Dear design office,

We set up driverless transport in pilot warehouses and run experiments with it there. We need an autonomous electric counterbalance forklift for 2.5 t, 60 a year. It works among people. A driver must also be able to take it over, to teach routes.

It has to carry 2,500 kg at a 500 mm load centre and set it on a shelf at 3,000 mm, with stability to ISO 22915-2. Most loads are mesh box pallets, 1,240 by 860 mm and 1,005 mm high, picked from the floor through an opening 100 mm high. Our other attachments hang on a carriage to ISO 2328 class 2B.

The doors are 2,900 mm high. Please keep the truck within 1,350 mm in width, 5,000 kg without load and a turning radius of 2,500 mm. Between two halls there is a short 10 % ramp, which a driver takes by hand, laden. Driverless, we want at least 1.3 m/s on the level. It must stop before it touches anyone, ahead or behind, and must not tip in doing so.

Racks and goods are moved every week, and we may not fit markers, reflectors or wires in the halls. The floors are light and must stay clean.

We own the batteries: 80 V, 500 Ah lead, 1,028 by 711 by 784 mm high, 1,350 kg, with DIN 43589 plugs. One charge has to last six hours at 5 kW on average. We change batteries with an overhead hoist. Our researchers are often at the computers and their wiring, and want to reach them standing on the floor.

The trucks will be built by a steel fabricator with its own machine shop. Its foundry pours no iron section thicker than 60 mm.

Kind regards

**Design reasoning**

**Balance first**

Everything ahead of the drive axle has to be held down by what is behind it. The fork face stands 480 mm ahead of the axle, so the load acts at 980 mm and its moment is 2,500 × 0.98 = 2,450 kg m. On a 1,580 mm wheelbase the rear axle must carry more than 2,450 / 1.58 = 1,550 kg unladen just to break even.

The battery is my cheapest counterweight. I set it across the truck between the axles, 711 mm along the truck. Laid lengthwise it would add 317 mm to the wheelbase, and the turning radius would go past 2.5 m. Its middle is 878 mm behind the drive axle, which gives 1,185 kg m. Much of the rest comes from the tail.

A solid iron tail would be about 300 mm thick, and the foundry stops at 60 mm. I cast a hollow one with 45 mm walls and put two slabs of 150 mm steel plate inside it, bolted to the frame. The room left between the slabs takes both inverters, behind a hatch with a fan.

The frame is S355 plate, laser-cut and welded, which needs no dies at 60 trucks a year. Two bulkheads and a 15 mm belly plate box in the battery. A battery clamp on each bulkhead reaches over the tray's rim.

**Three metres of lift under a 2.9 m door**

A single-stage mast would stand above 3 m, so I use two stages. Two cylinders behind the outer channels push the inner mast, and leaf chains double its motion. A single cylinder in the middle would block the driver's view. The forks' tops travel from 42 to 3,302 mm.

The cylinders lift load and carriage at twice the force, plus the inner mast: (2 × 2,745 + 250) × 9.81 = 56 kN. Two 50 mm pistons at 180 bar give 70 kN.

At full lift the inner mast's rollers are still 376 mm apart. The load hangs 794 mm ahead of the cylinders, so it puts 24.5 × 0.794 / 0.376 / 2 = 26 kN on each roller, and the carriage and inner mast bring that to about 28 kN. Whether rollers and channels bear it has to be worked out. The upper pair sits on plates that stand out of the outer channels, which gains some of that spacing.

The mast hangs on the axle tubes, so the load's weight goes to the wheels and only the tilt cylinders' pull goes through the frame. Two 80/32 tilt cylinders pull at 411 mm from the axle. The upright load asks 24 kN m of them, or about 33 at full lift and 6° forward, and they are rated for 50.

**Driving and stopping**

One 17.1 kW motor drives both front wheels through a differential. Two wheel motors would need a second traction inverter. The reduction is 24.5 in three stages. In two stages the ring gear would need 84 teeth instead of 71, and at module 4 that costs 26 mm of ground clearance. The gears are case-hardened 16MnCr5 in a split iron case, which is also the middle of the axle.

At the brief's limit the laden truck weighs 7,500 kg. The ramp then asks 7.3 kN, and rolling about 1.5 kN more. The peak wheel torque of 3,950 N m gives 3,950 / 0.295 = 13.4 kN. The rated 1,280 N m gives 4.3 kN, so the ramp is short-time work. The 150 N m spring brake on the motor shaft holds 150 × 24.5 / 0.295 = 12.5 kN.

The foot brakes are wet discs of 2,800 N m on the half shafts. The shafts are 34.6 mm thick at their shank and see 344 MPa in shear, so they are hardened and tempered 42CrMo4; fatigue at their splines is still to be calculated. Both brakes together give 19 kN, or 2.6 m/s² at 7.25 t, which would lift the rear wheels. Their pressure must be limited when the truck is laden.

Two knuckles steer at the rear, moved by one through-rod cylinder. At 60 bar its 2,592 mm² give about 15.5 kN. Whether that turns the wheels at standstill on rubber tyres has to be tested. The steer axle swings 3° each way on one pin, so all four wheels stay on the floor.

The limit on stopping is tipping, not grip. For a truck of 4,750 kg I estimate that the rear wheels lift at 1.8 m/s² with the forks low, and at 0.7 m/s² at full lift. A safety controller therefore reads lift pressure, height and tilt in two channels. Without a driver it allows 1.5 m/s only with the forks below 500 mm, and 0.3 m/s above. It stops on the motor's ramp at 1.2 or 0.5 m/s². From 1.5 m/s that takes 1.5² / 2.4 = 0.94 m, and the safety scanners' fields reach 1.5 m. The other 0.56 m must cover response time and measuring error, which I have yet to add up.

One scanner is at the tail. The other hangs from the frame at the mast's foot, so it stays level when the mast tilts. Its window ends 155 mm above the floor and a box's feet hang 100 mm below the forks' tops, so the truck must travel with a box at 260 to 500 mm. With the forks on the floor the view ahead is partly blocked, and approaching a pallet has to be slow. Among people that isn't enough: two more safety scanners, outside the forks, must cover what these hide. Where they fit has to be worked out: between the tyres and the lowered carriage there is only about 100 mm, less than the present scanner's depth.

**Finding its way when the racks move**

Racks and goods change, but walls and pillars do not. I put a laser scanner on top of the guard and swivel it 90° each way about an upright axis, so that its level fan, 190° wide, looks all round at about 2.57 m, but for what the beacon and the raised mast hide. At bumper height it would see the goods, and its own load.

The gear motor gives 4 N m. Stopping about 0.015 kg m² from 150°/s in 0.2 s takes about 0.2 N m. Because the scanner swings and does not spin, its two leads need no slip ring. They lie in 2.5 turns round the swivel's housing.

The computers are in a cabinet at the rear, from 1,110 to 1,735 mm high, with its door facing back. The roof harness runs inside the left guard post. Motor leads and hoses pass beside the battery behind sheet guides, which keep the battery off them as it comes down.

**Getting the battery out**

The cabinet swings 120° aside on the left rear post. The steering column tilts forward, and the hood with the seat opens 90° on a gas spring. That is enough for charging, since the plug is under the hood.

For a change, the hoist has to pass the guard. The right roof rail has a 144 mm gap, closed by a bridge on four M10 screws. The gap's middle is over the battery's, which gives the chain about 72 mm each way; 59 mm further back, it would leave only 13 mm to the end of the rail. The two clamps and the right sign come off as well, and the battery goes out to the right.

Assembly follows the same logic. Frame, guard and masts are welded and painted first, then come drive axle, steer axle, ballast and counterweight. Tank, pumps and controls go in next, then the mast, and then the battery from above. Guard, covers, hood and cabinet follow, and the roof kit, wheels and forks come last.

**Check against the brief**

- 2,500 kg at 500 mm: cylinders and drive are sized for it. Stability is to be tested. For a truck of 4,750 kg I estimate tipping at a 7.9 % slope at full lift, where the standard asks 4 %; a lighter truck has less margin. At the full 6° of forward tilt no margin is left, so above 500 mm the controller holds a laden mast within 1°.
- Shelf at 3,000 mm: met, 3,302 mm at the forks and 3,202 mm under a box's feet. The 100 mm opening: met, with the forks' tops down to 42 mm.
- Carriage to class 2B: met, 407 mm high and 152 mm above the floor when lowered.
- Door: met, 2,618 mm over the beacon. With the forks at 500 mm and the mast tilted back, the mast reaches about 2,530 mm.
- Width: met, 1,186 mm over the front tyres and about 1,280 mm with the rear wheels turned, of 1,350 mm allowed.
- Turning radius: met, about 2.25 m to the corner of the rear scanner's hood.
- Mass: my two estimates are 4,380 and 4,750 kg, both below 5,000 kg; to be weighed.
- Ramp: pull and brake suffice, with 8.8 of 13.4 kN and 7.3 of 12.5 kN. Climbing takes twice the motor's rated torque, so its heating must be checked for the ramp's length. The front scanner's screws are 72 mm above the floor, and the ramp's foot takes 40 mm of that.
- 1.3 m/s: met, 1.5 m/s.
- Takeover by a driver: seat, controls and mode switch are there; the software for teaching routes isn't shown and has to be tried.
- Stopping before contact, without tipping: missed with the forks on the floor, and at full lift whenever the spring brake closes at once; with the forks low that brake has no sure margin; missed too when a driver brakes fully with a load, until the foot brakes' pressure is limited; otherwise to be tested.
- Six hours: 5 × 6 = 30 kWh out of 40 kWh, of which a lead battery should give only 80 %, or 32 kWh. The margin is thin and has to be tested on the real duty.
- No fittings in the halls: none are planned, but how well the truck finds its way by walls and pillars is to be tested. Clean floors: non-marking tyres.
- Battery: the tray fits, with 7 mm free ahead and behind and 4 mm at each side, and the truck's socket is to DIN 43589. Changing it is to be tested; in the roof's gap the hoist's chain has about 72 mm each way.
- Computers within reach from the floor: met for those in the cabinet, at most 1,735 mm high and about 520 mm in from the tail; missed for the radio client and the swivel's driver, which are in the roof box at 2,215 mm. Both must move into the cabinet; its room has to be checked, and so do the longer leads to aerial, scanner and swivel motor, which must follow the cabinet's swing.

I accept some weak spots. Charging means swinging the cabinet aside each time. The motor's screws are inside the gear case, so the case must be split to change the motor. If at full lift power fails, the motor misses its stopping ramp or the driver hits the stop button, the spring brake closes at once; from 0.3 m/s I expect the rear wheels to rise about 15 mm and settle. That one can't stay: with the forks above 500 mm the brake must close in two stages, the first at no more than 0.5 m/s², the second at standstill. The buffered supply for this has to be worked out and tested on the truck as weighed, since a lighter one lifts its rear wheels sooner. With the forks low the brake gives 12.5 kN / 7.25 t = 1.7 m/s², barely under my estimate of 1.8 for lifting them. A truck of 4,380 kg gets 1.8, and its limit is lower. So the brake needs a gentler first stage there too, and that stop must be tried from top speed.

The model below doesn't show four changes yet: the scanners outside the forks, the radio client and the swivel's driver in the cabinet, the brake that closes in two stages, and the foot brakes' pressure limit. I won't release the truck until all four are settled.

design.py (build123d, millimetres) builds the pieces and their assembly, and ends with product, the parts list, where each made piece names the folder of its shop programs. Its other words: bodies: what moves as one, the first standing still; joins: how the copies of a body hold; joints: a tree, each at 0 in the pose drawn; stops: copies that meet at the end of a range; loops: pins that close a linkage; couples: gears, screws, belts and cables; rolls: how it runs on the floor; cables: drawn only; order: each copy with the way it comes from, and how far; show: about six seconds of the product at work; along: threaded on before the wire is fixed; yearly: how many are made in a year; spec: the ratings, loads, sizes and flows of such a product; drives: what moves each axis; tools: tool points with their payload; tolerances: datums, sizes and fits that matter, by piece. Part 1 of 7:

FILE: design.py
"""Autonomous electric counterbalance forklift, 2.5 t, 80 V. x runs to the rear, y to the right, z up, from the floor under the drive axle."""

import math

from build123d import *


# Axles and wheels
WHEELBASE = 1580
FRONT_R, REAR_R = 295, 225  # tyres 23x9-10 and 18x7-8
ARCH_R, FENDER_T = 310, 6
FRONT_PCD, REAR_PCD, WHEEL_BOLTS = 192, 140, 6

# Frame; a pair of numbers runs from face to face, and y is given for the right side
SIDE_Y, SKIRT_Y, STEP_Y = (568, 580), (560, 568), (464, 470)
CHEEK_Y, WALL_Y = (315, 340), (510, 522)
BELLY_Z, STEP_Z, DECK_Z = (135, 150), (354, 360), (505, 515)
FRONT_WALL_X, REAR_WALL_X, BACK_X = (505, 515), (1240, 1255), (1570, 1590)
BODY_Y, FRONT_WALL_TOP, REAR_WALL_TOP, BACK_TOP = 555, 996, 1051, 1100
TAIL_Y, TAIL_Z, SWING_STOP_Z = (130, 150), 400, 323
SILL_Y, SILL_LINE = (560, 575), [(250, 538), (305, 534), (1511, 687)]
COWL_FOOT, COWL_H, COWL_T = (0, 790), 420, 6
WING_FOOT, WING_LEAN, WING_H, WING_Y = (-54, 878), 8, 300, 430
FLOOR_Y, FLOOR_Z, FLOOR_T, FLOOR_KNEE, TOE_SLOPE = 530, 706, 6, 310, 25
COVER_T, SEAM, COVER_TUCK, COVER_TOP, BAY_EAVES = 3, 2, 25, 965, 1015
GUSSET_Z, GUIDE_Y = (565, 580), 518

# Overhead guard
GUARD_TOP, POST_D, POST_Y, POST_WALL, HOOP_R = 2215, 70, (525, 575), 4, 210
FRONT_FOOT, FRONT_LEAN, REAR_FOOT, REAR_LEAN = (8, 640), 12.5, (1553, 688), 2.75
ROOF_Z, ROOF_TUBE, ROOF_TUBE_X, ROOF_BAR_X = (2209, 2215), 50, (540, 1250), (660, 735, 799, 955, 1135)
SIGN_Z, SIGN_T, WASHER_T, SLEEVE_D = (1180, 1495), 5, 1.6, 20
HOIST_GAP, BRIDGE_X, BRIDGE_T, GUARD_WASHER_T = (805, 949), (565, 1315), 15, 2  # the battery's hoist passes through the right rail, once its bridge is off

# Hood, seat and controls
HOOD_X, HOOD_Y, HOOD_Z, HOOD_NOSE, HOOD_KNEE, HOOD_T, HOOD_R = (486, 1403), 565, 1060, 997, 800, 2, 20
HOOD_HEM = [(400, 917), (HOOD_X[1], 936)]
SWAGE, SWAGE_Y = (30, 5, 160), 250  # the two beads on the hood's nose: radius, height and length
BEARER_Y, BEARER_T, SEAT_X = 165, 15, (880, 1090)
HOOD_PIVOT, HOOD_SWING, EYE_R, HINGE_PLATE_T, HOOD_REST, PAD_T = (1430, 1078), 90, 20, 10, 952, 6
PIVOT_BUSH = (16, 22, 20, 28, 3)  # of hood and cabinet: bore, outside, length, flange and its thickness
STRUT_FOOT, STRUT_HEAD, STRUT_STUD, STRUT_LENGTHS = (1280, 729), (1292, 1038), 13, (304, 504)  # the gas spring
LATCH_Y, LATCH_PIVOT, LATCH_PULL, LATCH_END, LATCH_W, LATCH_BASE_T = BEARER_Y, (472, 955), 12, 735, 26, 4  # it hangs from the hood, in line with the right bearer
KEEPER_LIP, KEEPER_RAKE, LATCH_BITE, LATCH_PLAY, LATCH_PLATE_T = (484, 880), 20, 11, 2, 10
COLUMN_FOOT, COLUMN_L, COLUMN_KNEE, COLUMN_TILT, WHEEL_D = 130, 780, 305, -20, 340
PEDAL_Y, PEDAL_HEEL, PEDAL_RISE = (140, 270), 150, 22  # brake and accelerator
BRAKE_VALVE_D, BRAKE_VALVE_L, ACCUMULATOR_AT, CROSS_BAR_Z = 42, 110, (140, 250), (600, 625)
DASH_T, DASH_DEPTH = 3, 120
ARMREST_Z, ARMREST_STOP, STOP_BRACKET_T = 290, (695, 390), 6  # the armrest's underside above the hood, and the driver's stop button beside it

# Counterweight: height, depth behind its front face, half width
WEIGHT_LOW = [(140, 296, 577), (505, 316, 577), (700, 318, 577)]
WEIGHT_HIGH = [(700, 312, 572), (880, 297, 572), (1065, 250, 567), (1092, 224, 552)]
ROOM_Y, ROOM_Z, ROOM_DEPTH, ROOM_RIM, WELL_Y = 300, (550, 1020), 200, 30, 225  # the inverters' room, the seat of its cover, and the wheel wells
WEIGHT_WALL, WEIGHT_CEILING, BALLAST_T, BALLAST_Y = 45, 1043, 150, 370
PAD_X, DRAWBAR_X, JAW_Z, EYE_X, LEDGE_X, LEDGE_T = 1906, 1848, (390, 435), 1750, (1745, 1805), 20

# Drive axle: stations along it are measured from the truck's centre line
CASE_TILT, CASE_SPLIT, CASE_END, CASE_FLOORS, MOTOR_FACE = 20, 55, 148, (0, 112), -36
CASE_R, CASE_WALL, CASE_RIM, CASE_FLANGE = (150, 67), 12, 37, 20  # room round the ring gear and the motor pinion
CASE_FLOOR_T = 24  # the floors lead the axle's bending moment from the bosses into the wall
STAGES = {"final": (4, 17, 71), "middle": (3, 20, 56), "first": (3, 21, 44)}  # module, pinion, wheel
BACKLASH, GEAR_SEAT, GEAR_GRIP, LAY_FLOAT, PRELOAD_SHIM = 0.2, 46, 0.08, 0.2, 0.5  # the wheels are shrunk on, H6/u6
SPLINE, SPLINE_ENDS, SPLINE_TAPER = (2, 20), (188, 556), 10  # module and teeth, where they end, their run-out
RING_Z, RING_WEB, RING_BORE, RING_PCD = (10, 65), 35, 150, 184
OIL_Z = 362  # the first wheel dips 37 and carries oil up to the motor's pinion, and the middle shaft's bearings dip 13
FINAL_PINION_Z, MIDDLE_WHEEL_Z, MIDDLE_PINION_Z, FIRST_WHEEL_Z, MOTOR_PINION_Z = (8, 68), (68, 104), (66, 106), (14, 50), (12, 52)
MOTOR_PCD, PARKING_PCD, MOTOR_SHAFT, BRAKE_DISCS = 110, 132, 35, (152, 161, 170, 179)
AXLE_PCD, AXLE_FLANGE_D, BRAKE_END, AXLE_BORE = 190, 220, 195, 46
AXLE_RELIEF = [(76, BRAKE_END - 10), (76, 345), (AXLE_BORE, 400)]  # the cored bore is wider between the flanges
JOURNAL_D, JOURNAL_Y, FOOT_FLANGE_Y = 119.9, (229.5, 274.5), (341, 362)  # the shoulders beside the journals keep the laden mast's brackets from toeing in
HUB_CONES, HUB_Y, HUB_FLANGE_Y, NOSE_D, NOSE_PCD, DRIVE_FLANGE_T, HUB_PLATE_T = (440, 540), (418, 560), (502, 520), 148, 129, 18, 4
HUB_PLATE_EYE = (64, 1), (10, 2)  # its recess and its centre mark: diameter and depth
BIG_TAPER, MIDDLE_TAPER, SMALL_TAPER = (70, 110, 25, 19), (50, 80, 20, 15.5), (40, 80, 19.75, 16)  # 32014, 32010 and 30208: bore, outside, width, cup width
LAY_BALL, SWIVEL_BALL = (40, 90, 23), (25, 47, 12)  # 6308 and 6005
CUP_GRIP = 0.07  # the interference of a cup in its hub or boss

# Steer axle: x is measured from its middle
KINGPIN_Y, SWING_Z, SWING = 340, 360, 3
BEAM_Z, BEAM_T, BEAM_X, WEB_T = (135, 290), 25, (-45, 105), 20
BOSS_D, BOSS_H, BOSS_SEAT, BOSS_GAP, BOSS_RING, SEAL_SEAT, SLEEVE_SEAL, SENSOR_SKIRT, DUST_RING_T = 100, 44, 28, 59, 116, 62, 48, 11, 0.3
KNUCKLE_R, KNUCKLE_H, ARM_L, ARM_ANGLE, ARM_T, LINK_L, LINK_T, LINK_PIN = 34, 110, 95, 10, 20, 100, 10, 20
STEER_X, STEER_STROKE, STEER_PORT, LINK_FACE = 60, 90, (52, 116), ARM_T / 2 + LINK_T + 0.5
SPINDLE_ROOT, SPINDLE_CONES, REAR_HUB_Y, REAR_FLANGE_Y = 62, (85, 165), (72, 180), (140, 156)  # from the kingpin
TRUNNION_X, HANGER_X, TRUNNION_T, SWING_PIN, THRUST_T = (-45, 80), (-72.5, 107.5), 25, 40, 2
STEADY_X, STEADY_Y, STEADY_Z, STEADY_FORK, STEADY_LUG_T, CLEVIS_PIN = -17, 215, (340, 480), 23, 10, (16, 45)  # the fork is the room between the two lugs of each eye

# Mast
CHANNEL, CHANNEL_WALL = (140, 55), 16
OUTER_X, OUTER_Y, OUTER_Z = -308, 345, (160, 2126)  # middle of the web, its back, its ends
INNER_X, INNER_Y, INNER_Z = -316, 276, (220, 2315)
ROLLER_D, ROLLER_W, ROLLER_PLAY, STUB_D, STUB_GRIP, SHIM_T = 107.6, 30, 0.3, 45, 0.01, 1  # the grip is the middle of k6
FOOT_ROLLER_Z, HEAD_ROLLER_Z, CARRIAGE_ROLLERS, STUB_SPIGOT = 250, 2176, (345, 705), (25, 14)
TRACK, TRACK_GAP, TRACK_FOOT, CARRIER_T, CARRIER_Z, CARRIER_SPIGOT, HEAD_SHIM_T = (20, 35), 5, 320, 15, (1915, 2210), 40, 0.5  # the gap is to the outer channel's flange
WEAR_PAD, WEAR_PAD_Z, WEAR_PAD_PLAY = (20, 25), (2135, 2205), 0.5
INNER_TIE_Z, INNER_TIE_H, INNER_TIE_T, CARRIAGE_STOP, CARRIAGE_STOP_Y, OVERRUN = (420, 1500), 140, 15, (40, 25, 70), 162, 10  # the lowered carriage hangs the overrun above its stops
WIRE_X, WIRE_EYE_DROP = -155, 14  # the height sensor's draw wire
LOW_TIE_X, LOW_TIE_Z, MID_TIE_X, MID_TIE_Z, TOP_TIE_T, TOP_TIE_Y = (-238, -218), (165, 425), (-150, -110), (905, 990), 30, 356
PIVOT_Y, PIVOT_BORE, SHELL_BORE, PIVOT_BOLTS, PIVOT_HALF = (232, 272), 130, 120.1, 84, 102  # both brackets are clamped on a dummy axle while they are welded
LIFT_X, LIFT_Y, BARREL_Z, LIFT_RANGE = -186, 305, (230, 2010), (-80, 1550)
BARREL_FLOOR, LIFT_PORT, PORT_SEAT = 50, (45, 36), 27  # above the barrel's foot: the bore's floor; the port's reach and height, and the seat of its valve
SHEAVE_X, SHEAVE_Z, SHEAVE_R, CHAIN_Y, ANCHOR_Z, HITCH_Z, ANCHOR_TOP = -243, 2230, 58, 131, (950, 975), (480, 505), 115
SHEAVE_HANGER_T = 40  # a 14 mm fillet runs along each side of its root
TILT_BASE, TILT_EYE, TILT_RANGE, TILT_BORE, TILT_STROKE, TILT_PORTS = (320, 640), (-235, 775), (-6, 8), 80, (-59, 43), (122, 294)
LUG_Y, OUTER_LUG_Y, TILT_PIN, PIN_PLAY, FLAG_L, FLAG_T, FLAG_ANGLE = (345, 360), (406, 421), 35, 0.05, 38, 6, 55
TILT_PIN_CENTRE, MAST_TAB, MAST_TAB_T = (12, 10), (-256, 1716), 12  # the hole in the pin's head; the screw of the tab on each upright, which takes an attachment's hose clip

# Carriage and forks: ISO 2328 class 2B
CARRIAGE_X, BAR_X, CARRIAGE_Z, CARRIAGE_Y, LIP, BAR_H = (-440, -424), (-424, -399), (312, 719), 520, 14, 86
ROLLER_PLATE_Y = (182, 207)
FORK_L, FORK_W, FORK_T, FORK_Y, FORK_TOP, HOOK_TOP = 1150, 100, 40, 275, 202, 762
BACKREST_X, BACKREST_T, BACKREST_Z, SLAT_Y = (-470, -400), 12, (830, 1232), (-400, -240, -80, 80, 240, 400)
BOX_X, BOX_SIZE, BOX_FOOT, BOX_BASE, MESH_PITCH = -1010, (860, 1240, 1005), 100, 47, 52

# Navigation kit
CABINET_X, CABINET_SEAM, CABINET_Y, CABINET_Z, KIT_T, BASE_T = (1384, 1700), 1660, 480, (BACK_TOP + 10, 1735), 3, 6
CABINET_PIVOT, CABINET_SWING, CABINET_LUGS, LUG_T, CATCH_AT, CATCH_T, CATCH_PULL = (1595, -503), -120, (1104, 1668), 20, (1604, 532), 25, 10  # it swings clear of hood and battery
STRIKER_T, STRIKER_LUG_T, STRIKER_Z, STRIKER_RAMP, CATCH_FRONT = 25, 12, (BACK_TOP + 6, 1160), (1622, 1682, 22), 1584  # the ramp's crest, tip and rise
CONSOLE_X, CONSOLE_Y, CONSOLE_TOP, CONSOLE_RISE, VENT_X = (1145, 1270), 235, 1685, 44, 1222
REAR_STOP = (-285, 1273)
MODE_SWITCH_AT = (0, 1273)
ROOF_BOX_X, ROOF_BOX_Y, ROOF_BOX_TOP = (1012, 1322), 400, 2331
SWIVEL_X, SWIVEL_H, SWIVEL_TOP, SWIVEL_PCD, CRADLE_Y, CRADLE_T, SWIVEL_RANGE = 1385, 140, 153, 92, 75, 4, (-90, 90)
COIL_R, COIL_TURNS, COIL_Z, LEAD_PITCH = 48, 2.5, (2250, 2346), 14  # the scanner's two leads are coiled round the swivel's housing
BEACON_X, AERIAL = 675, (1150, -70)
TRAY_L, TRAY_Y, TRAY_T, TRAY_Z, SCANNER_H = 178, 110, 5, (75, 100), 180
YOKE_X, YOKE_T, YOKE_TONGUE = -226, 10, 90  # the front scanner's yoke, under the axle cheeks
BOARD_SIZE, STANDOFF_H = (160, 100, 1.6), 8

# Behind the battery
BATTERY_X, BATTERY_Y, BATTERY_H = (522, 1233), 514, 784  # DIN 43536 tray
BATTERY_CLAMP, BATTERY_CLAMP_Z = (25, 200, 40), BELLY_Z[1] + BATTERY_H + 2
POLE_X, POLE_Y, POLE_Z = 972, (-441, -315), 922
SOCKET_AT, SOCKET_SIZE, PLUG_DEPTH = (-410, 1015), (108, 42), 50  # DIN 43589, 320 A
PUMP_X, PUMP_Z, TANK_Y, TANK_Z, TANK_DEPTH, TANK_T = 1415, 650, (-90, 470), (778, 986), 280, 3
FILLER_AT, FILTER_AT, FILTER_SEAT, TANK_DRAIN, BAFFLE_X = (1335, 330), (1440, 850), 15, (1500, 400), 1395
TANK_STUB, STUB_OUT, RETURN_STUB, SUCTION_STUB = (20, 25), 35, (1365, 430), (PUMP_X, 803)  # the return is in the floor, the steering pump's suction in the left wall


def cos(angle):
    return math.cos(math.radians(angle))


def sin(angle):
    return math.sin(math.radians(angle))


def tan(angle):
    return sin(angle) / cos(angle)


def polar(radius, angle, centre=(0, 0)):
    return centre[0] + radius * cos(angle), centre[1] + radius * sin(angle)


def circle(diameter, count, start=0.0, centre=(0, 0)):
    return [polar(diameter / 2, start + 360 * k / count, centre) for k in range(count)]


def grid(us, vs):
    return [(u, v) for u in us for v in vs]


def around(size, middle=0.0):
    return middle - size / 2, middle + size / 2


def front_post(z, edge=0):
    """The front post's middle at a height; edge -1 or 1 gives its front or rear face."""
    return FRONT_FOOT[0] + (z - FRONT_FOOT[1]) * tan(FRONT_LEAN) + edge * POST_D / 2 / cos(FRONT_LEAN), z


def rear_post(z, edge=0):
    return REAR_FOOT[0] - (z - REAR_FOOT[1]) * tan(REAR_LEAN) + edge * POST_D / 2 / cos(REAR_LEAN), z


def toe(x, under=0):
    """A point of the sloping toe board's top, or of its underside."""
    return x, FLOOR_Z + (FLOOR_KNEE - x) * tan(TOE_SLOPE) - under * FLOOR_T / cos(TOE_SLOPE)


def height_on(line, x):
    (x0, z0), (x1, z1) = line
    return z0 + (x - x0) * (z1 - z0) / (x1 - x0)


def stand(origin, z_dir, x_dir=None):
    """The place of a piece whose own z points along z_dir."""
    return Location(Plane(origin, x_dir or ((0, 0, 1) if abs(Vector(z_dir).X) > 0.999 else (1, 0, 0)), z_dir))


# Sizes and places that follow from those above
SIDES = (-1, 1)  # left, right
CENTRES = {name: module * (pinion + wheel) / 2 for name, (module, pinion, wheel) in STAGES.items()}
RATIOS = {name: wheel / pinion for name, (module, pinion, wheel) in STAGES.items()}
FINAL_AT, MIDDLE_AT, MOTOR_AT = CENTRES["final"], CENTRES["final"] + CENTRES["middle"], sum(CENTRES.values())
MIDDLE_PHASE = 180 / STAGES["middle"][1]
MOTOR_PHASE = -(MIDDLE_PHASE - 360 / STAGES["first"][2]) * RATIOS["first"]
ARM_PIN = polar(ARM_L, ARM_ANGLE)
ROD_PIN_Y = KINGPIN_Y + ARM_PIN[1] - math.sqrt(LINK_L**2 - (ARM_PIN[0] - STEER_X) ** 2)
TILT_L, TILT_Y = math.dist(TILT_BASE, TILT_EYE), (LUG_Y[1] + OUTER_LUG_Y[0]) / 2
TILT_WAY = ((TILT_EYE[0] - TILT_BASE[0]) / TILT_L, 0, (TILT_EYE[1] - TILT_BASE[1]) / TILT_L)
STUB_SHOULDER = OUTER_Y - CHANNEL_WALL - ROLLER_PLAY - ROLLER_W - INNER_Y
HANGER_Y = CHAIN_Y - ROLLER_W / 2 - STUB_SHOULDER
TRACK_X = OUTER_X + CHANNEL[0] / 2 - CHANNEL_WALL - TRACK_GAP - TRACK[0]
HEAD_ROLLER_X, CARRIER_Y = TRACK_X - 0.2 - ROLLER_D / 2, OUTER_Y - CHANNEL_WALL - CARRIER_T
WEAR_PAD_X, INNER_REAR = TRACK_X + TRACK[0] + WEAR_PAD_PLAY, INNER_X + CHANNEL[0] / 2
CARRIAGE_STOP_TOP = HITCH_Z[0] + LIFT_RANGE[0] - OVERRUN
FORK_FACE, LATCH_X = CARRIAGE_X[0] - FORK_T, (sum(CARRIAGE_X) + 1) / 2
CABINET_WALL = CABINET_X[0] + KIT_T
KINGPIN_TOP = BOSS_GAP + BOSS_SEAT + SMALL_TAPER[2] + 12
SILL_TOP = [(294, 623), rear_post(767, -1)]

GEARBOX = stand((0, 0, FRONT_R), (0, 1, 0), (cos(CASE_TILT), 0, sin(CASE_TILT)))
FINAL_SHAFT, MIDDLE_SHAFT = GEARBOX * Pos(FINAL_AT, 0), GEARBOX * Pos(MIDDLE_AT, 0) * Rot(0, 0, MIDDLE_PHASE)
MOTOR = GEARBOX * Pos(MOTOR_AT, 0)
ROTOR = MOTOR * Rot(0, 0, MOTOR_PHASE)
AXLE_ENDS = [stand((0, 0, FRONT_R), (0, s, 0)) for s in SIDES]
STEER_AXLE = Pos(WHEELBASE, 0, 0)
KINGPINS = [Pos(WHEELBASE, s * KINGPIN_Y, REAR_R) for s in SIDES]
SPINDLES = [stand(pin.position, (0, s, 0)) for pin, s in zip(KINGPINS, SIDES)]
BOSSES = [pin * Rot(turn, 0, 0) * Pos(0, 0, BOSS_GAP) for pin in KINGPINS for turn in (180, 0)]
LINKS = [stand((WHEELBASE + STEER_X, s * ROD_PIN_Y, REAR_R), (0, 0, 1), (ARM_PIN[0] - STEER_X, s * (KINGPIN_Y + ARM_PIN[1] - ROD_PIN_Y), 0)) for s in SIDES]
STEER_CYLINDER = stand((WHEELBASE + STEER_X, 0, REAR_R), (0, 1, 0))
STEADY = Pos(WHEELBASE + STEADY_X, STEADY_Y, STEADY_Z[0])
STEADY_EYES = [STEADY, STEADY * Pos(0, 0, STEADY_Z[1] - STEADY_Z[0]) * Rot(180, 0, 0)]
CLEVIS_PINS = [stand(eye.position + Vector(STEADY_FORK / 2 + STEADY_LUG_T, 0, 0), (1, 0, 0)) for eye in STEADY_EYES]
CLEVIS_CROSS = STEADY_FORK + 1.5 * STEADY_LUG_T
TILT_CYLINDERS = [stand((TILT_BASE[0], s * TILT_Y, TILT_BASE[1]), TILT_WAY, (0, -s, 0)) for s in SIDES]
TILT_PINS = [stand((x, s * OUTER_LUG_Y[1], z), (0, s, 0), (cos(angle), 0, sin(angle))) for (x, z), angle in ((TILT_BASE, 0), (TILT_EYE, FLAG_ANGLE)) for s in SIDES]
SWING_PLACE = stand((WHEELBASE + HANGER_X[1] + TRUNNION_T, 0, SWING_Z), (1, 0, 0))
LIFT_CYLINDERS = [Pos(LIFT_X, s * LIFT_Y, BARREL_Z[0]) for s in SIDES]
MAST_STUBS = [stand((OUTER_X, s * INNER_Y, FOOT_ROLLER_Z), (0, s, 0)) for s in SIDES]
HEAD_STUBS = [stand((HEAD_ROLLER_X, s * (CARRIER_Y - HEAD_SHIM_T + STUB_SHOULDER), HEAD_ROLLER_Z), (0, -s, 0)) for s in SIDES]
CARRIAGE_STUBS = [stand((INNER_X, s * ROLLER_PLATE_Y[1], z), (0, s, 0)) for s in SIDES for z in CARRIAGE_ROLLERS]
SHEAVE_STUBS = [stand((SHEAVE_X, s * HANGER_Y, SHEAVE_Z), (0, s, 0)) for s in SIDES]
ANCHORS = [Pos(x, s * CHAIN_Y, z) for x, z in ((SHEAVE_X + SHEAVE_R, ANCHOR_Z[0]), (SHEAVE_X - SHEAVE_R, HITCH_Z[0])) for s in SIDES]
COWL = stand((COWL_FOOT[0], 0, COWL_FOOT[1]), (cos(FRONT_LEAN), 0, -sin(FRONT_LEAN)), (0, 1, 0)) * Pos(0, 0, COWL_T)
WINGS = [stand((WING_FOOT[0], s * (WING_Y + WALL_Y[0]) / 2, WING_FOOT[1]), (-cos(WING_LEAN), 0, sin(WING_LEAN)), (0, -1, 0)) for s in SIDES]
TOE = stand((COLUMN_FOOT, 0, toe(COLUMN_FOOT)[1]), (sin(TOE_SLOPE), 0, cos(TOE_SLOPE)), (cos(TOE_SLOPE), 0, -sin(TOE_SLOPE)))
PEDALS = [TOE * Pos(PEDAL_HEEL, y, 0) for y in PEDAL_Y]
HOOD_SLOPE = math.degrees(math.atan2(HOOD_Z - HOOD_NOSE, HOOD_KNEE - HOOD_X[0]))
HOOD_NOSE_PLACE = Pos(HOOD_X[0], 0, HOOD_NOSE) * Rot(0, -HOOD_SLOPE, 0)
HANDLE = HOOD_NOSE_PLACE * Pos(145, 400, 0)
BRACKET_Y, STRUT_Y = BEARER_Y + BEARER_T + PIVOT_BUSH[4] + 0.5, STRUT_STUD + BEARER_T / 2 - BEARER_Y
STRUT_L = math.dist(STRUT_FOOT, STRUT_HEAD)
STRUT = stand((STRUT_FOOT[0], STRUT_Y, STRUT_FOOT[1]), (STRUT_HEAD[0] - STRUT_FOOT[0], 0, STRUT_HEAD[1] - STRUT_FOOT[1]), (0, 1, 0))
HOOD_PINS = [stand((HOOD_PIVOT[0], s * (BRACKET_Y - BEARER_T / 2), HOOD_PIVOT[1]), (0, -s, 0)) for s in SIDES]
CABINET_PINS = [Pos(*CABINET_PIVOT, z + LUG_T) for z in CABINET_LUGS]
CATCH = Pos(*CATCH_AT, STRIKER_Z[1] + CATCH_T)
BATTERY_SOCKET = stand((REAR_WALL_X[1], *SOCKET_AT), (1, 0, 0), (0, 1, 0))
STOPS = [*(wing * Pos(0, 262, 0) for wing in WINGS), stand((CABINET_X[1], *REAR_STOP), (1, 0, 0), (0, 1, 0)), Pos(*ARMREST_STOP, HOOD_Z + ARMREST_Z)]
MODE_SWITCH = stand((CABINET_X[1], *MODE_SWITCH_AT), (1, 0, 0), (0, 1, 0))
TRAYS = [Pos(YOKE_X, 0, TRAY_Z[0]) * Rot(0, 0, 180), Pos(PAD_X, 0, TRAY_Z[1])]
SWIVEL = Pos(SWIVEL_X, 0, GUARD_TOP)
VENTS = [stand((VENT_X, s * CONSOLE_Y, 1430), (0, s, 0)) for s in SIDES]
CABINET_PANEL = stand((CABINET_WALL, 0, 0), (1, 0, 0), (0, 1, 0))
BACK_PANEL = stand((BACK_X[1], 0, 0), (1, 0, 0), (0, 1, 0))
REAR_COVER = BACK_PANEL * Pos(0, 0, ROOM_DEPTH)
BAY_PANEL = stand((REAR_WALL_X[1], 0, 0), (1, 0, 0), (0, 1, 0))
FRONT_PANEL = stand((FRONT_WALL_X[0], 0, 0), (-1, 0, 0), (0, -1, 0))

# Control gear: its wall, its middle there, and its width, height and depth
UNITS = {
    "Traction inverter": (BACK_PANEL, (-135, 680), (250, 220, 100)),
    "Pump inverter": (BACK_PANEL, (135, 680), (250, 220, 100)),
    "Main controller": (BACK_PANEL, (150, 935), (220, 130, 55)),
    "Horn": (BACK_PANEL, (-18, 935), (80, 116, 50)),
    "Front module": (FRONT_PANEL, (200, 632), (160, 120, 45)),
    "Safety distributor": (FRONT_PANEL, (45, 632), (136, 120, 40)),
    "Contactor panel": (BAY_PANEL, (-320, 895), (300, 190, 105)),
    "Steering pump controller": (BAY_PANEL, (-390, 735), (120, 110, 50)),
    "Terminal box": (stand((BACK_X[0], 0, 0), (-1, 0, 0), (0, -1, 0)), (385, 900), (210, 170, 50)),
    "Cabinet connector": (stand((0, -CABINET_Y, 0), (0, -1, 0)), (1525, 1520), (44, 130, 40)),
    "Industrial PC": (CABINET_PANEL, (-290, 1560), (260, 230, 90)),
    "Converter": (CABINET_PANEL, (-290, 1270), (230, 150, 70)),
    "WLAN client": (Pos(0, 0, GUARD_TOP + KIT_T), (1150, -170), (150, 190, 50)),
    "Swivel driver": (Pos(0, 0, GUARD_TOP + KIT_T), (1200, 170), (130, 120, 40)),
    "Roof terminals": (Pos(0, 0, GUARD_TOP + KIT_T), (1078, 120), (100, 200, 30)),
    "Tilt sensor": (Pos(0, 0, MID_TIE_Z[1]), (sum(MID_TIE_X) / 2, 210), (38, 90, 30)),
    "Height encoder": (Pos(0, 0, MID_TIE_Z[1]), (sum(MID_TIE_X) / 2, 0), (80, 130, 85)),
    "Touch panel": (Pos(0, 0, CONSOLE_TOP), (1225, -100), (115, 230, 24)),
}
EAR, EAR_T = 18, 4  # their mounting ears
# Their sockets or terminal studs: how many stand in the upper and in the lower row
SOCKETS = {"Traction inverter": (5, 3), "Pump inverter": (5, 1), "Main controller": (2, 4), "Horn": (1, 0), "Front module": (3, 3), "Safety distributor": (4, 5), "Contactor panel": (6, 3), "Terminal box": (7, 6),
           "Steering pump controller": (3, 0), "Industrial PC": (1, 3), "Converter": (5, 1), "WLAN client": (3, 0), "Swivel driver": (2, 1), "Roof terminals": (4, 4), "Tilt sensor": (1, 0), "Height encoder": (1, 0)}
SOCKET_H, TRUNK_GLAND = 8, (1545, -468, 988)  # the top of the trunk's own gland on the terminal box
# Cable ways with an edge trim: the wall's face at their middle, their size and corner radius, and the wall
CABLE_WAYS = {
    "Back plate trim": (BACK_PANEL * Pos(-165, 925), (180, 170), 30, BACK_X[1] - BACK_X[0]),
    "Cheek trim": (stand((428, CHEEK_Y[1], 237), (0, 1, 0)), (108, 106), 20, CHEEK_Y[1] - CHEEK_Y[0]),
}
NOTCHES, NOTCH_R = {"Front notch trim": (FRONT_WALL_X, 524, (165, 345)), "Rear notch trim": (REAR_WALL_X, 524, (525, 690))}, 10  # beside the battery: wall, root and span
DECK_LEAD, DECK_LEAD_D, CHEEK_LEAD, CHEEK_LEAD_D, TAIL_LEAD, TAIL_LEAD_D = (1495, 215), 70, (462, 535), 50, (1460, 462), 50
RAIL_AT, RAIL_L, PLC_L, BOARD_AT, FAN_AT = (260, 1580), 340, 280, (290, 1300), (0, 1480)

# Hole patterns
FRONT_POST_HOLES, REAR_POST_HOLES = [front_post(776), front_post(1041)], [rear_post(740), rear_post(900)]
SIGN_HOLES, REAR_LAMP_HOLES = [front_post(1435), rear_post(1435)], [rear_post(1830), rear_post(1950)]
LAMP_HOLES = [(255, 1960), (260, 2000), (240, 1902)]
BRIDGE_HOLES, POST_LEADS = grid((591, 767, 1011, 1290), [2168]), [rear_post(1070), (1190, GUARD_TOP - POST_D / 2)]
COVER_HOLES, BAY_DOOR_HOLES = grid((sum(FRONT_WALL_X) / 2, sum(REAR_WALL_X) / 2), [COVER_TOP - 15]), grid((1280, 1360), [COVER_TOP - 10])  # under the hood's skirt
BAY_HOLES = grid([sum(REAR_WALL_X) / 2], (-490, 0, 490))
FLOOR_HOLES, TOE_HOLES = grid((350, 470), around(sum(WALL_Y))), grid((30, 160), around(sum(WALL_Y)))
HINGE_HOLES, HOOD_VENTS = grid((-215, -120, 120, 215), [1060]), grid(range(780, 931, 50), range(-100, 101, 50))
LATCH_HOLES, KEEPER_HOLES = grid(around(60, LATCH_Y), [LATCH_PIVOT[1]]), grid(around(60, LATCH_Y), [KEEPER_LIP[1] + 10])
BATTERY_CLAMP_HOLES = grid((-60, 60), [BATTERY_CLAMP_Z + BATTERY_CLAMP[2] / 2])
SEAT_HOLES = grid(SEAT_X, (-BEARER_Y, BEARER_Y))
STRIKER_HOLES, STOP_BRACKET_HOLES = grid((1594, 1626), [1124]), grid(around(50, ARMREST_STOP[0]), [320])
WEIGHT_HOLES, LEDGE_HOLES = grid((-340, 340), [1066]), grid([sum(LEDGE_X) / 2], (-172, 172))
BALLAST_HOLES = grid((-BALLAST_Y, BALLAST_Y), (620, 1005))
REAR_COVER_HOLES, REAR_FAN_AT, REAR_LEAD = grid(around(2 * ROOM_Y + ROOM_RIM), (610, 800, 990)), (0, 720), (-120, 600)
FOOT_TAB_HOLES, BATTERY_SOCKET_HOLES = grid((1172, 1264), [1089]), grid(around(132), [0])
DOOR_HOLES, CONSOLE_HOLES = grid((-380, 380), (CABINET_Z[0] + 36, CABINET_Z[1] - 22)), grid((-452, 452), (1160, 1650))
ROOF_BOX_HOLES, ROOF_LID_HOLES = grid((1050, 1285), (-360, 360)), grid((-300, 300), [ROOF_BOX_TOP - 11])
BEACON_HOLES, SOCKET_HOLES = grid([BEACON_X], (-30, 30)), grid((-90, -20, 50), [2275])
DASH_HOLES, COLUMN_HOLES, PEDAL_HOLES = grid((-400, 0, 400), (102, 408)), grid((-32, 32), (-60, 60)), grid([0], (-42, 42))
HANDLE_HOLES, STOP_HOLES, VENT_HOLES = grid((-55, 55), [0]), [(-20, -27), (20, 27)], grid([0], (-228, 228))
TRAY_HOLES, SCANNER_HOLES = grid((-60, 60), [165]), grid([80], (-50, 50))
YOKE_HOLES, CARRIER_HOLES = grid((-40, 30), [s * sum(CHEEK_Y) / 2 for s in SIDES]), grid(around(44, OUTER_X), (1945, 2050))
WEAR_PAD_HOLES, CARRIAGE_STOP_HOLES = grid([WEAR_PAD_X + WEAR_PAD[0] / 2], around(40, sum(WEAR_PAD_Z) / 2)), grid([CARRIAGE_STOP_Y], around(36, CARRIAGE_STOP_TOP - CARRIAGE_STOP[2] / 2))
SETTING_HOLE, SETTING_WASHER_T = 13, 4  # round an M8 screw it lets a piece be set by 2.5 each way
PUMP_FEET, STEER_PUMP_FEET = grid(around(272, PUMP_X), (-110, 110)), grid(around(150, PUMP_X), (-420, -280))
VALVE_HOLES, TANK_HOLES = grid((55, 285), (575, 675)), grid((TANK_Y[0] - 18, TANK_Y[1] + 18), (TANK_Z[0] + 25, TANK_Z[1] - 25))
STEER_FEET = grid((-110, 110), around(76, REAR_R))
ACCUMULATOR_HOLES = grid((-25, 25), [0])
BACKREST_HOLES = grid([sum(BAR_X) / 2], (CARRIAGE_Z[0] + LIP + BAR_H / 2, CARRIAGE_Z[1] - LIP - BAR_H / 2))
FILLER_HOLES, FILTER_HOLES, PUMP_HOLES = circle(92, 3), circle(92, 4, 45), grid(around(106.4), [0])
AXLE_HOLES = circle(AXLE_PCD, 8, 22.5)
NOSE_DOWELS = circle(NOSE_PCD, 4)  # they take the wheel's torque from flange to hub
FOOT_HOLES = [(x, z + FRONT_R) for x, z in AXLE_HOLES if x > -AXLE_PCD / 4]
CASE_HOLES_R = [r + CASE_WALL + 12 for r in CASE_R]
CASE_FLANK = math.degrees(math.acos((CASE_R[0] - CASE_R[1]) / MOTOR_AT))
CASE_HOLES = [polar(CASE_HOLES_R[0], a) for a in (-142, -110, 110, 142)] + [polar(CASE_HOLES_R[1], a, (MOTOR_AT, 0)) for a in (-45, 45)] + [
    polar(CASE_HOLES_R[0] + (CASE_HOLES_R[1] - CASE_HOLES_R[0]) * k / 3, s * CASE_FLANK, (MOTOR_AT * k / 3, 0)) for k in range(4) for s in SIDES]
CASE_DOWELS = [polar(CASE_HOLES_R[0], 126), polar(CASE_HOLES_R[1], -61, (MOTOR_AT, 0))]
BREATHER, LEVEL_PLUG, DRAIN_PLUG = (235, -68), polar(128, CASE_TILT - math.degrees(math.asin((OIL_Z + 8 - FRONT_R) / 128))), polar(135, 90 + CASE_TILT)
CASE_AXLE_HOLES = [polar(AXLE_PCD / 2, 22.5 + CASE_TILT + 45 * k) for k in range(8)]
MOTOR_HOLES, PARKING_HOLES = circle(MOTOR_PCD, 4, 45), circle(PARKING_PCD, 3)
SWIVEL_HOLES, SWIVEL_MOTOR_HOLES, CRADLE_HOLES = circle(SWIVEL_PCD, 4, 45), circle(40, 4, 45), circle(52, 4, 45)
PIVOT_CLAMPS = grid((-190, -85), (-55, 55)), grid([74], (-25, 25))  # they hold bracket and cap on the mill
CHEEK_HOLES, DISPLAY_HOLES, GREASE_HOLES = grid((-45, 45), [130]), grid((190, 310), [308]), [(-22, 918), (0, 1369), (0, 1890)]
ARM_PLUGS, HEAD_PLUGS, SKIRT_PLUGS = grid((-207, -175, -139), [1886]), [(-324, 2284)], [(251, 522)]  # tapped for the fittings of other equipment, and closed
TREAD_PLUGS, SILL_PLUGS = grid([484], around(50, (STEP_Y[0] + SIDE_Y[0]) / 2)), [(477, 632), (511, 636)]
GROMMET_D, SEAT_LEAD, DASH_LEAD, PANEL_LEAD, SCANNER_LEADS = 20, (1000, 0), (250, 200), (-100, 1630), grid([-COIL_R], (2250, 2280))
HARNESS_D, HARNESS_LEAD, POST_LEAD_D = 40, (1190, -310), 30
BOARD_HOLES, FAN_HOLES = grid((*around(BOARD_SIZE[0] - 10), 0), around(BOARD_SIZE[1] - 10)), grid(around(105), around(105))
RAIL_HOLES = grid(around(200), [0])
CLINCH = {4: (5.4, 7.9, 2), 5: (6.4, 8.7, 2), 6: (8.7, 11, 4)}  # self-clinching nuts by thread: hole, outside, height


def moved(centres, to):
    return [(u + to[0], v + to[1]) for u, v in centres]


def ears(name, placed=True):
    """The two mounting holes of a control unit, on its wall or about its own middle."""
    wall, middle, (width, height, depth) = UNITS[name]
    return moved(grid([0], around(height - EAR)), middle if placed else (0, 0))


def sockets(name):
    """A control unit's sockets as (across, up, diameter), the upper row first."""
    (width, height, depth), found = UNITS[name][2], []
    for count, way in zip(SOCKETS.get(name, ()), (1, -1)):
        pitch = min(40, (width - 16) // max(count, 1))
        found += [(pitch * (k - (count - 1) / 2), way * (height / 2 - EAR - 14), min(22, pitch - 5)) for k in range(count)]
    return found


# Features, used inside BuildPart. Across x a point is (y, z), across y it is (x, z), across z it is (x, y).
ADD, CUT, KEEP = Mode.ADD, Mode.SUBTRACT, Mode.INTERSECT
WAYS = {"x": (1, 0, 0), "y": (0, 1, 0), "z": (0, 0, 1)}


def point(axis, level, centre):
    u, v = centre[:2]
    return Vector({"x": (level, u, v), "y": (u, level, v), "z": (u, v, level)}[axis])


def outline(corners, axis="z", level=0.0):
    """A face through corners; a third number rounds that corner."""
    spots, runs = [point(axis, level, c) for c in corners], []
    for k, (corner, here) in enumerate(zip(corners, spots)):
        if len(corner) == 2:
            runs.append([here])
            continue
        back, on = (spots[k - 1] - here).normalized(), (spots[(k + 1) % len(spots)] - here).normalized()
        half, radius = back.get_angle(on) / 2, corner[2]
        runs.append([here + back * (radius / tan(half)), here + (back + on).normalized() * (radius / sin(half) - radius), here + on * (radius / tan(half))])
    edges = []
    for run, following in zip(runs, runs[1:] + runs[:1]):
        if len(run) == 3:
            edges.append(Edge.make_three_point_arc(*run))
        if (run[-1] - following[0]).length > 1e-6:
            edges.append(Edge.make_line(run[-1], following[0]))
    return Face(Wire(edges))


def oblong(us, vs, radius=0):
    return [(u, v, radius) if radius else (u, v) for u, v in ((us[0], vs[0]), (us[1], vs[0]), (us[1], vs[1]), (us[0], vs[1]))]


def mirrored(half):
    """The corners of the right half, closed by those of the left; the first coordinate runs across."""
    return [*half, *((-c[0], *c[1:]) for c in reversed(half))]


def folded(line, thickness, radius):
    """The section of sheet that lies to the left of a line, bent to an inside radius."""
    ways = [(Vector(*b) - Vector(*a)).normalized() for a, b in zip(line, line[1:])]
    near, far = [], []
    for k, spot in enumerate(line):
        before, after = ways[max(k - 1, 0)], ways[min(k, len(ways) - 1)]
        shift = Vector(-before.Y - after.Y, before.X + after.X) * (thickness / (1 + before.dot(after)))
        left = before.cross(after).Z > 0
        bend = 0 < k < len(ways)
        near.append((*spot, *([radius + thickness * left] if bend else [])))
        far.append((spot[0] + shift.X, spot[1] + shift.Y, *([radius + thickness * (not left)] if bend else [])))
    return near + far[::-1]


def slab(axis, span, corners, mode=ADD):
    extrude(outline(corners, axis, span[0]), span[1] - span[0], dir=WAYS[axis], mode=mode)


def block(xs, ys, zs, radius=0, mode=ADD):
    slab("z", zs, oblong(xs, ys, radius), mode)


def rounds(axis, span, diameter, centres=((0, 0),), mode=ADD):
    low, high = sorted(span)
    add([Solid.make_cylinder(diameter / 2, high - low, Plane(point(axis, low, c), z_dir=WAYS[axis])) for c in centres], mode=mode)


def holes(axis, span, diameter, centres=((0, 0),)):
    rounds(axis, span, diameter, centres, CUT)


def edge_holes(level, depth, diameter, centres):
    """Blind holes into the left and the right edge."""
    for s in SIDES:
        holes("y", (s * level, s * (level - depth)), diameter, centres)


def seats(axis, span, diameter, centres=((0, 0),), lead=1.0):
    """Bores that run from span[0] to span[1], with a lead-in where they begin."""
    way, depth = Vector(WAYS[axis]) * math.copysign(1, span[1] - span[0]), abs(span[1] - span[0])
    with Locations([stand(point(axis, span[0], c), way) for c in centres]):
        add(Solid.revolve(outline([(0, 0), (diameter / 2 + lead, 0), (diameter / 2, lead), (diameter / 2, depth), (0, depth)], "y"), 360, Axis.Z), mode=CUT)


def turned(profile, mode=ADD):
    """A body about z from (diameter, z) corners; a third number rounds that corner."""
    revolve(outline([(c[0] / 2, *c[1:]) for c in profile], "y"), Axis.Z, mode=mode)


def stepped(start, *steps, lead=1.0, bore=0):
    """The profile of a shaft from (diameter, end) steps, with a lead-in at both ends."""
    corners, z = [], start
    for diameter, end in steps:
        corners += [(diameter, z), (diameter, end)]
        z = end
    first, last = steps[0][0], steps[-1][0]
    return [(bore, start), (first - 2 * lead, start), (first, start + lead), *corners[1:-1], (last, z - lead), (last - 2 * lead, z), (bore, z)]


def bored(start, *steps, lead=1.0):
    """Cuts a stepped bore from (diameter, end) steps, with a lead-in at both mouths."""
    turned(stepped(start, *steps, lead=lead)[:1] + [(steps[0][0] + 2 * lead, start)] + stepped(start, *steps, lead=lead)[2:-2] + [(steps[-1][0] + 2 * lead, steps[-1][1]), (0, steps[-1][1])], CUT)


def hull(first, second, distance, level=0.0):
    """Two circles on the x axis, joined by their tangents."""
    flank = math.degrees(math.acos((first - second) / distance))
    a, b, c, d = (Vector(*polar(r, s * flank, (x, 0)), level) for r, s, x in ((first, 1, 0), (first, -1, 0), (second, -1, distance), (second, 1, distance)))
    return Face(Wire([Edge.make_three_point_arc(a, (-first, 0, level), b), Edge.make_line(b, c), Edge.make_three_point_arc(c, (distance + second, 0, level), d), Edge.make_line(d, a)]))


def teeth(module, count, backlash=BACKLASH, tip=1.0, root=1.25):
    """Involute teeth of 20 degrees, the first on the x axis."""
    pitch, edges = module * count / 2, []
    base, outside, inside = pitch * cos(20), pitch + tip * module, pitch - root * module
    involute = lambda r: math.degrees(math.tan(math.acos(min(base / r, 1))) - math.acos(min(base / r, 1)))
    half = lambda r: math.degrees((math.pi * module / 2 - backlash) / (2 * pitch)) + involute(pitch) - involute(r)
    start, blend = max(base, inside), module / 2 * (base > inside + module / 2)
    foot = half(start) + math.degrees(blend / inside)
    radii = [start + (outside - start) * (k / 4) ** 1.5 for k in range(5)]
    for k in range(count):
        angle, spot = 360 * k / count, lambda r, a: Vector(*polar(r, a))
        for s in SIDES:
            edges.append(Edge.make_spline([spot(r, angle + s * half(r)) for r in radii]))
            if start > inside:
                edges.append(Edge.make_line(spot(inside + blend, angle + s * half(start)), spot(start, angle + s * half(start))))
            if blend:
                edges.append(Edge.make_tangent_arc(spot(inside + blend, angle + s * half(start)), spot(-1, angle + s * half(start)), spot(inside, angle + s * foot)))
        edges.append(Edge.make_three_point_arc(*(spot(outside, angle + s * half(outside)) for s in (-1, 0, 1))))
        edges.append(Edge.make_three_point_arc(*(spot(inside, angle + a) for a in (foot, 180 / count, 360 / count - foot))))
    return Face(Wire(edges))


def toothed(module, count, span, backlash=BACKLASH):
    extrude(Pos(0, 0, span[0]) * teeth(module, count, backlash), span[1] - span[0], dir=WAYS["z"])


def spline_corners():
    """The broach for the half shafts' splines: straight flanks that clear the involute by 0.1."""
    return [polar(r, 360 * k / SPLINE[1] + a) for k in range(SPLINE[1]) for r, a in ((18, -7), (20, -4.9), (22.3, -1.7), (22.3, 1.7), (20, 4.9), (18, 7))]


def keyway(span, bore, width, depth):
    """A keyway to DIN 6885 through a hub."""
    block((0, bore / 2 + depth), around(width), span, mode=CUT)


def key_seat(middle, diameter, width, depth, length):
    slab("x", (diameter / 2 - depth, diameter / 2 + 1), oblong(around(width), around(length, middle), width / 2), CUT)


def cable_way(name):
    place, (long, wide), radius, wall = CABLE_WAYS[name]
    extrude(place * outline(oblong(around(long), around(wide), radius)), wall, dir=-place.z_axis.direction, mode=CUT)


def flat(axis, span, corners, *patterns):
    """A piece cut from plate, with its (diameter, centres) holes."""
    with BuildPart() as plate:
        slab(axis, span, corners)
        for diameter, centres in patterns:
            holes(axis, span, diameter, centres)
    return plate.part


def lathe_piece(profile):
    with BuildPart() as piece:
        turned(profile)
    return piece.part


# The frame
def make_side_plate():
    return flat("y", SIDE_Y, [(339, BELLY_Z[0] + 12), (327, STEP_Z[1]), (499, STEP_Z[1], 6), (495, 557), (1511, 686), (BACK_X[1] - 3, 686), (BACK_X[1] - 3, DECK_Z[0]), (1296, 490, 255), (1288, BELLY_Z[0], 8), (473, BELLY_Z[0])])


def make_fender_skirt():
    with BuildPart() as skirt:
        slab("y", SKIRT_Y, [(-41, 590), (-36, 645, 4), (42, 629), (250, 536), (308, 532), (326, STEP_Z[0]), (365, STEP_Z[0]), (365, BELLY_Z[0] + 12), (292, BELLY_Z[0] + 12), (292, 200), (0, FRONT_R)])
        holes("y", SKIRT_Y, 2 * ARCH_R - 4, [(0, FRONT_R)])
        holes("y", SKIRT_Y, 8, SKIRT_PLUGS)
    return skirt.part


def make_fender():
    with BuildPart() as fender:
        slab("y", (CHEEK_Y[1], SKIRT_Y[0]), folded([(-36, FRONT_R + ARCH_R), (ARCH_R, FRONT_R + ARCH_R), (ARCH_R, BELLY_Z[0] + 12)], FENDER_T, ARCH_R))
    return fender.part


def make_step_tread():
    return flat("z", STEP_Z, oblong((ARCH_R + FENDER_T + 12, FRONT_WALL_X[0]), (STEP_Y[0], SIDE_Y[0])), (8, TREAD_PLUGS))


def make_step_back():
    with BuildPart() as back:
        slab("y", STEP_Y, oblong((150, FRONT_WALL_X[0]), (STEP_Z[1], 560)))
        holes("y", STEP_Y, 2 * (ARCH_R + FENDER_T), [(0, FRONT_R)])
    return back.part


def make_axle_cheek():
    with BuildPart() as cheek:
        slab("y", CHEEK_Y, [(-70, BELLY_Z[1], 5), (-70, 440, 30), (40, 600), (FRONT_WALL_X[0], 600), (FRONT_WALL_X[0], BELLY_Z[1])])
        slab("y", CHEEK_Y, oblong((-200, 56), around(112, FRONT_R), 56), CUT)
        cable_way("Cheek trim")
        holes("y", CHEEK_Y, CHEEK_LEAD_D, [CHEEK_LEAD])
        holes("y", CHEEK_Y, 16, FOOT_HOLES)
        holes("z", (BELLY_Z[1], BELLY_Z[1] + 28), 12, [(x, y) for x, y in YOKE_HOLES if y > 0])
    return cheek.part


def make_axle_shim():
    span = (CHEEK_Y[1], FOOT_FLANGE_Y[0])  # its thickness is chosen to suit the welded cheeks
    with BuildPart() as shim:
        rounds("y", span, AXLE_FLANGE_D, [(0, FRONT_R)])
        slab("y", span, oblong((-200, 57), around(114, FRONT_R), 57), CUT)
        block((-200, -55), span, around(AXLE_FLANGE_D, FRONT_R), mode=CUT)
        holes("y", span, 17.5, FOOT_HOLES)
    return shim.part


def make_cross_bar():
    return flat("z", CROSS_BAR_Z, oblong((90, 190), around(2 * CHEEK_Y[1] - 24)), (9, moved(ACCUMULATOR_HOLES, ACCUMULATOR_AT)))


def make_column_post():
    y = COLUMN_HOLES[-1][1]  # it carries the steering column and the middle of the toe board
    with BuildPart() as post:
        slab("y", around(20, y), [(90, CROSS_BAR_Z[1]), (190, CROSS_BAR_Z[1]), toe(175, 1), toe(70, 1)])
        with Locations(TOE):
            holes("z", (-FLOOR_T - 20, 0), 8, [hole for hole in COLUMN_HOLES if hole[1] == y])
    return post.part

def make_front_bulkhead():
    span, root, (low, high) = NOTCHES["Front notch trim"]
    half = [(SIDE_Y[0], BELLY_Z[0]), (SIDE_Y[0], low), (root, low, NOTCH_R), (root, high, NOTCH_R), (SIDE_Y[0], high), (SIDE_Y[0], 556), (BODY_Y, 556), (BODY_Y, FRONT_WALL_TOP - 20), (BODY_Y - 20, FRONT_WALL_TOP)]
    with BuildPart() as wall:
        slab("x", span, mirrored(half))
        bearer_notches(span, HOOD_REST)
        holes("x", FRONT_WALL_X, 8, VALVE_HOLES + KEEPER_HOLES)
        holes("x", FRONT_WALL_X, 10, BATTERY_CLAMP_HOLES)
        holes("x", FRONT_WALL_X, 6, [(-y, z) for y, z in ears("Front module") + ears("Safety distributor")])
        edge_holes(BODY_Y, 14, 6, COVER_HOLES[:1])
    return wall.part


def bearer_notches(span, floor):
    for s in SIDES:
        block(span, around(44, s * BEARER_Y), (floor, HOOD_Z), mode=CUT)


def make_rear_bulkhead():
    span, root, (low, high) = NOTCHES["Rear notch trim"]
    half = [(SIDE_Y[0], BELLY_Z[0]), (SIDE_Y[0], low), (root, low, NOTCH_R), (root, high, NOTCH_R), (BODY_Y, high), (BODY_Y, REAR_WALL_TOP - 12), (BODY_Y - 12, REAR_WALL_TOP)]
    with BuildPart() as wall:
        slab("x", span, mirrored(half))
        bearer_notches(span, 990)
        slab("x", span, oblong(around(SOCKET_SIZE[0] + 2, SOCKET_AT[0]), around(SOCKET_SIZE[1] + 2, SOCKET_AT[1]), 5), CUT)
        holes("x", REAR_WALL_X, 8, TANK_HOLES)
        holes("x", REAR_WALL_X, 10, BATTERY_CLAMP_HOLES)
        holes("x", REAR_WALL_X, 6, ears("Contactor panel") + ears("Steering pump controller") + moved(BATTERY_SOCKET_HOLES, SOCKET_AT))
        holes("z", (REAR_WALL_TOP - 14, REAR_WALL_TOP), 6, BAY_HOLES)
        edge_holes(BODY_Y, 14, 6, COVER_HOLES[1:])
    return wall.part


def make_belly_plate():
    return flat("z", BELLY_Z, oblong((FRONT_WALL_X[1], REAR_WALL_X[0]), around(2 * SIDE_Y[0])), (40, grid((620, 1135), (-300, 300))))  # drains


def make_battery_stop():
    return flat("x", around(600, sum(BATTERY_X) / 2), oblong((GUIDE_Y, GUIDE_Y + 10), (BELLY_Z[1], BELLY_Z[1] + 40)))


def make_battery_guide():
    """It leads the battery down, and keeps it off the cables and hoses that run behind it."""
    line = [(GUIDE_Y + 22, 735), (GUIDE_Y, 695), (GUIDE_Y, BELLY_Z[1] + 40)]
    return flat("x", around(REAR_WALL_X[0] - FRONT_WALL_X[1]), folded(line, COVER_T, 4))


def make_battery_clamp():
    """One on each bulkhead reaches over the tray's rim, and keeps the battery in if the truck overturns."""
    thick, long, high = BATTERY_CLAMP
    return flat("x", around(thick), oblong(around(long), (BATTERY_CLAMP_Z, BATTERY_CLAMP_Z + high)), (11, BATTERY_CLAMP_HOLES))


def make_deck():
    return flat("z", DECK_Z, oblong((REAR_WALL_X[1], BACK_X[0]), around(2 * SIDE_Y[0])), (10, PUMP_FEET), (8, STEER_PUMP_FEET), (DECK_LEAD_D, [DECK_LEAD]))


def make_back_plate():
    with BuildPart() as wall:
        slab("x", BACK_X, mirrored([(SIDE_Y[0], DECK_Z[0]), (SIDE_Y[0], 684), (WALL_Y[1], 684), (WALL_Y[1], BACK_TOP, 10)]))
        cable_way("Back plate trim")
        holes("x", BACK_X, 22, WEIGHT_HOLES + BALLAST_HOLES)
        holes("x", BACK_X, 6, ears("Traction inverter") + ears("Pump inverter") + ears("Main controller") + ears("Horn"))
        holes("x", BACK_X, 6, [(-y, z) for y, z in ears("Terminal box")])
        holes("x", BACK_X, 10, HINGE_HOLES)
    return wall.part


def make_strut_lug():
    x, z = STRUT_FOOT
    return flat("y", (STRUT_Y - STRUT_STUD - 10, STRUT_Y - STRUT_STUD), [(REAR_WALL_X[1], z - 30), (x + 14, z - 16, 12), (x + 14, z + 16, 12), (REAR_WALL_X[1], z + 30)], (8, [STRUT_FOOT]))


def make_door_tab():
    return flat("y", (BODY_Y - 12, BODY_Y), [(REAR_WALL_X[1], COVER_TOP - 60), (1378, COVER_TOP - 25), (1378, COVER_TOP + 5), (REAR_WALL_X[1], COVER_TOP + 5)], (6, BAY_DOOR_HOLES))


def make_post_plate():
    return flat("y", WALL_Y, [(1500, 715, 15), (BACK_X[0], 690), (BACK_X[0], 1040), (1500, 1040, 15)], (10, REAR_POST_HOLES))
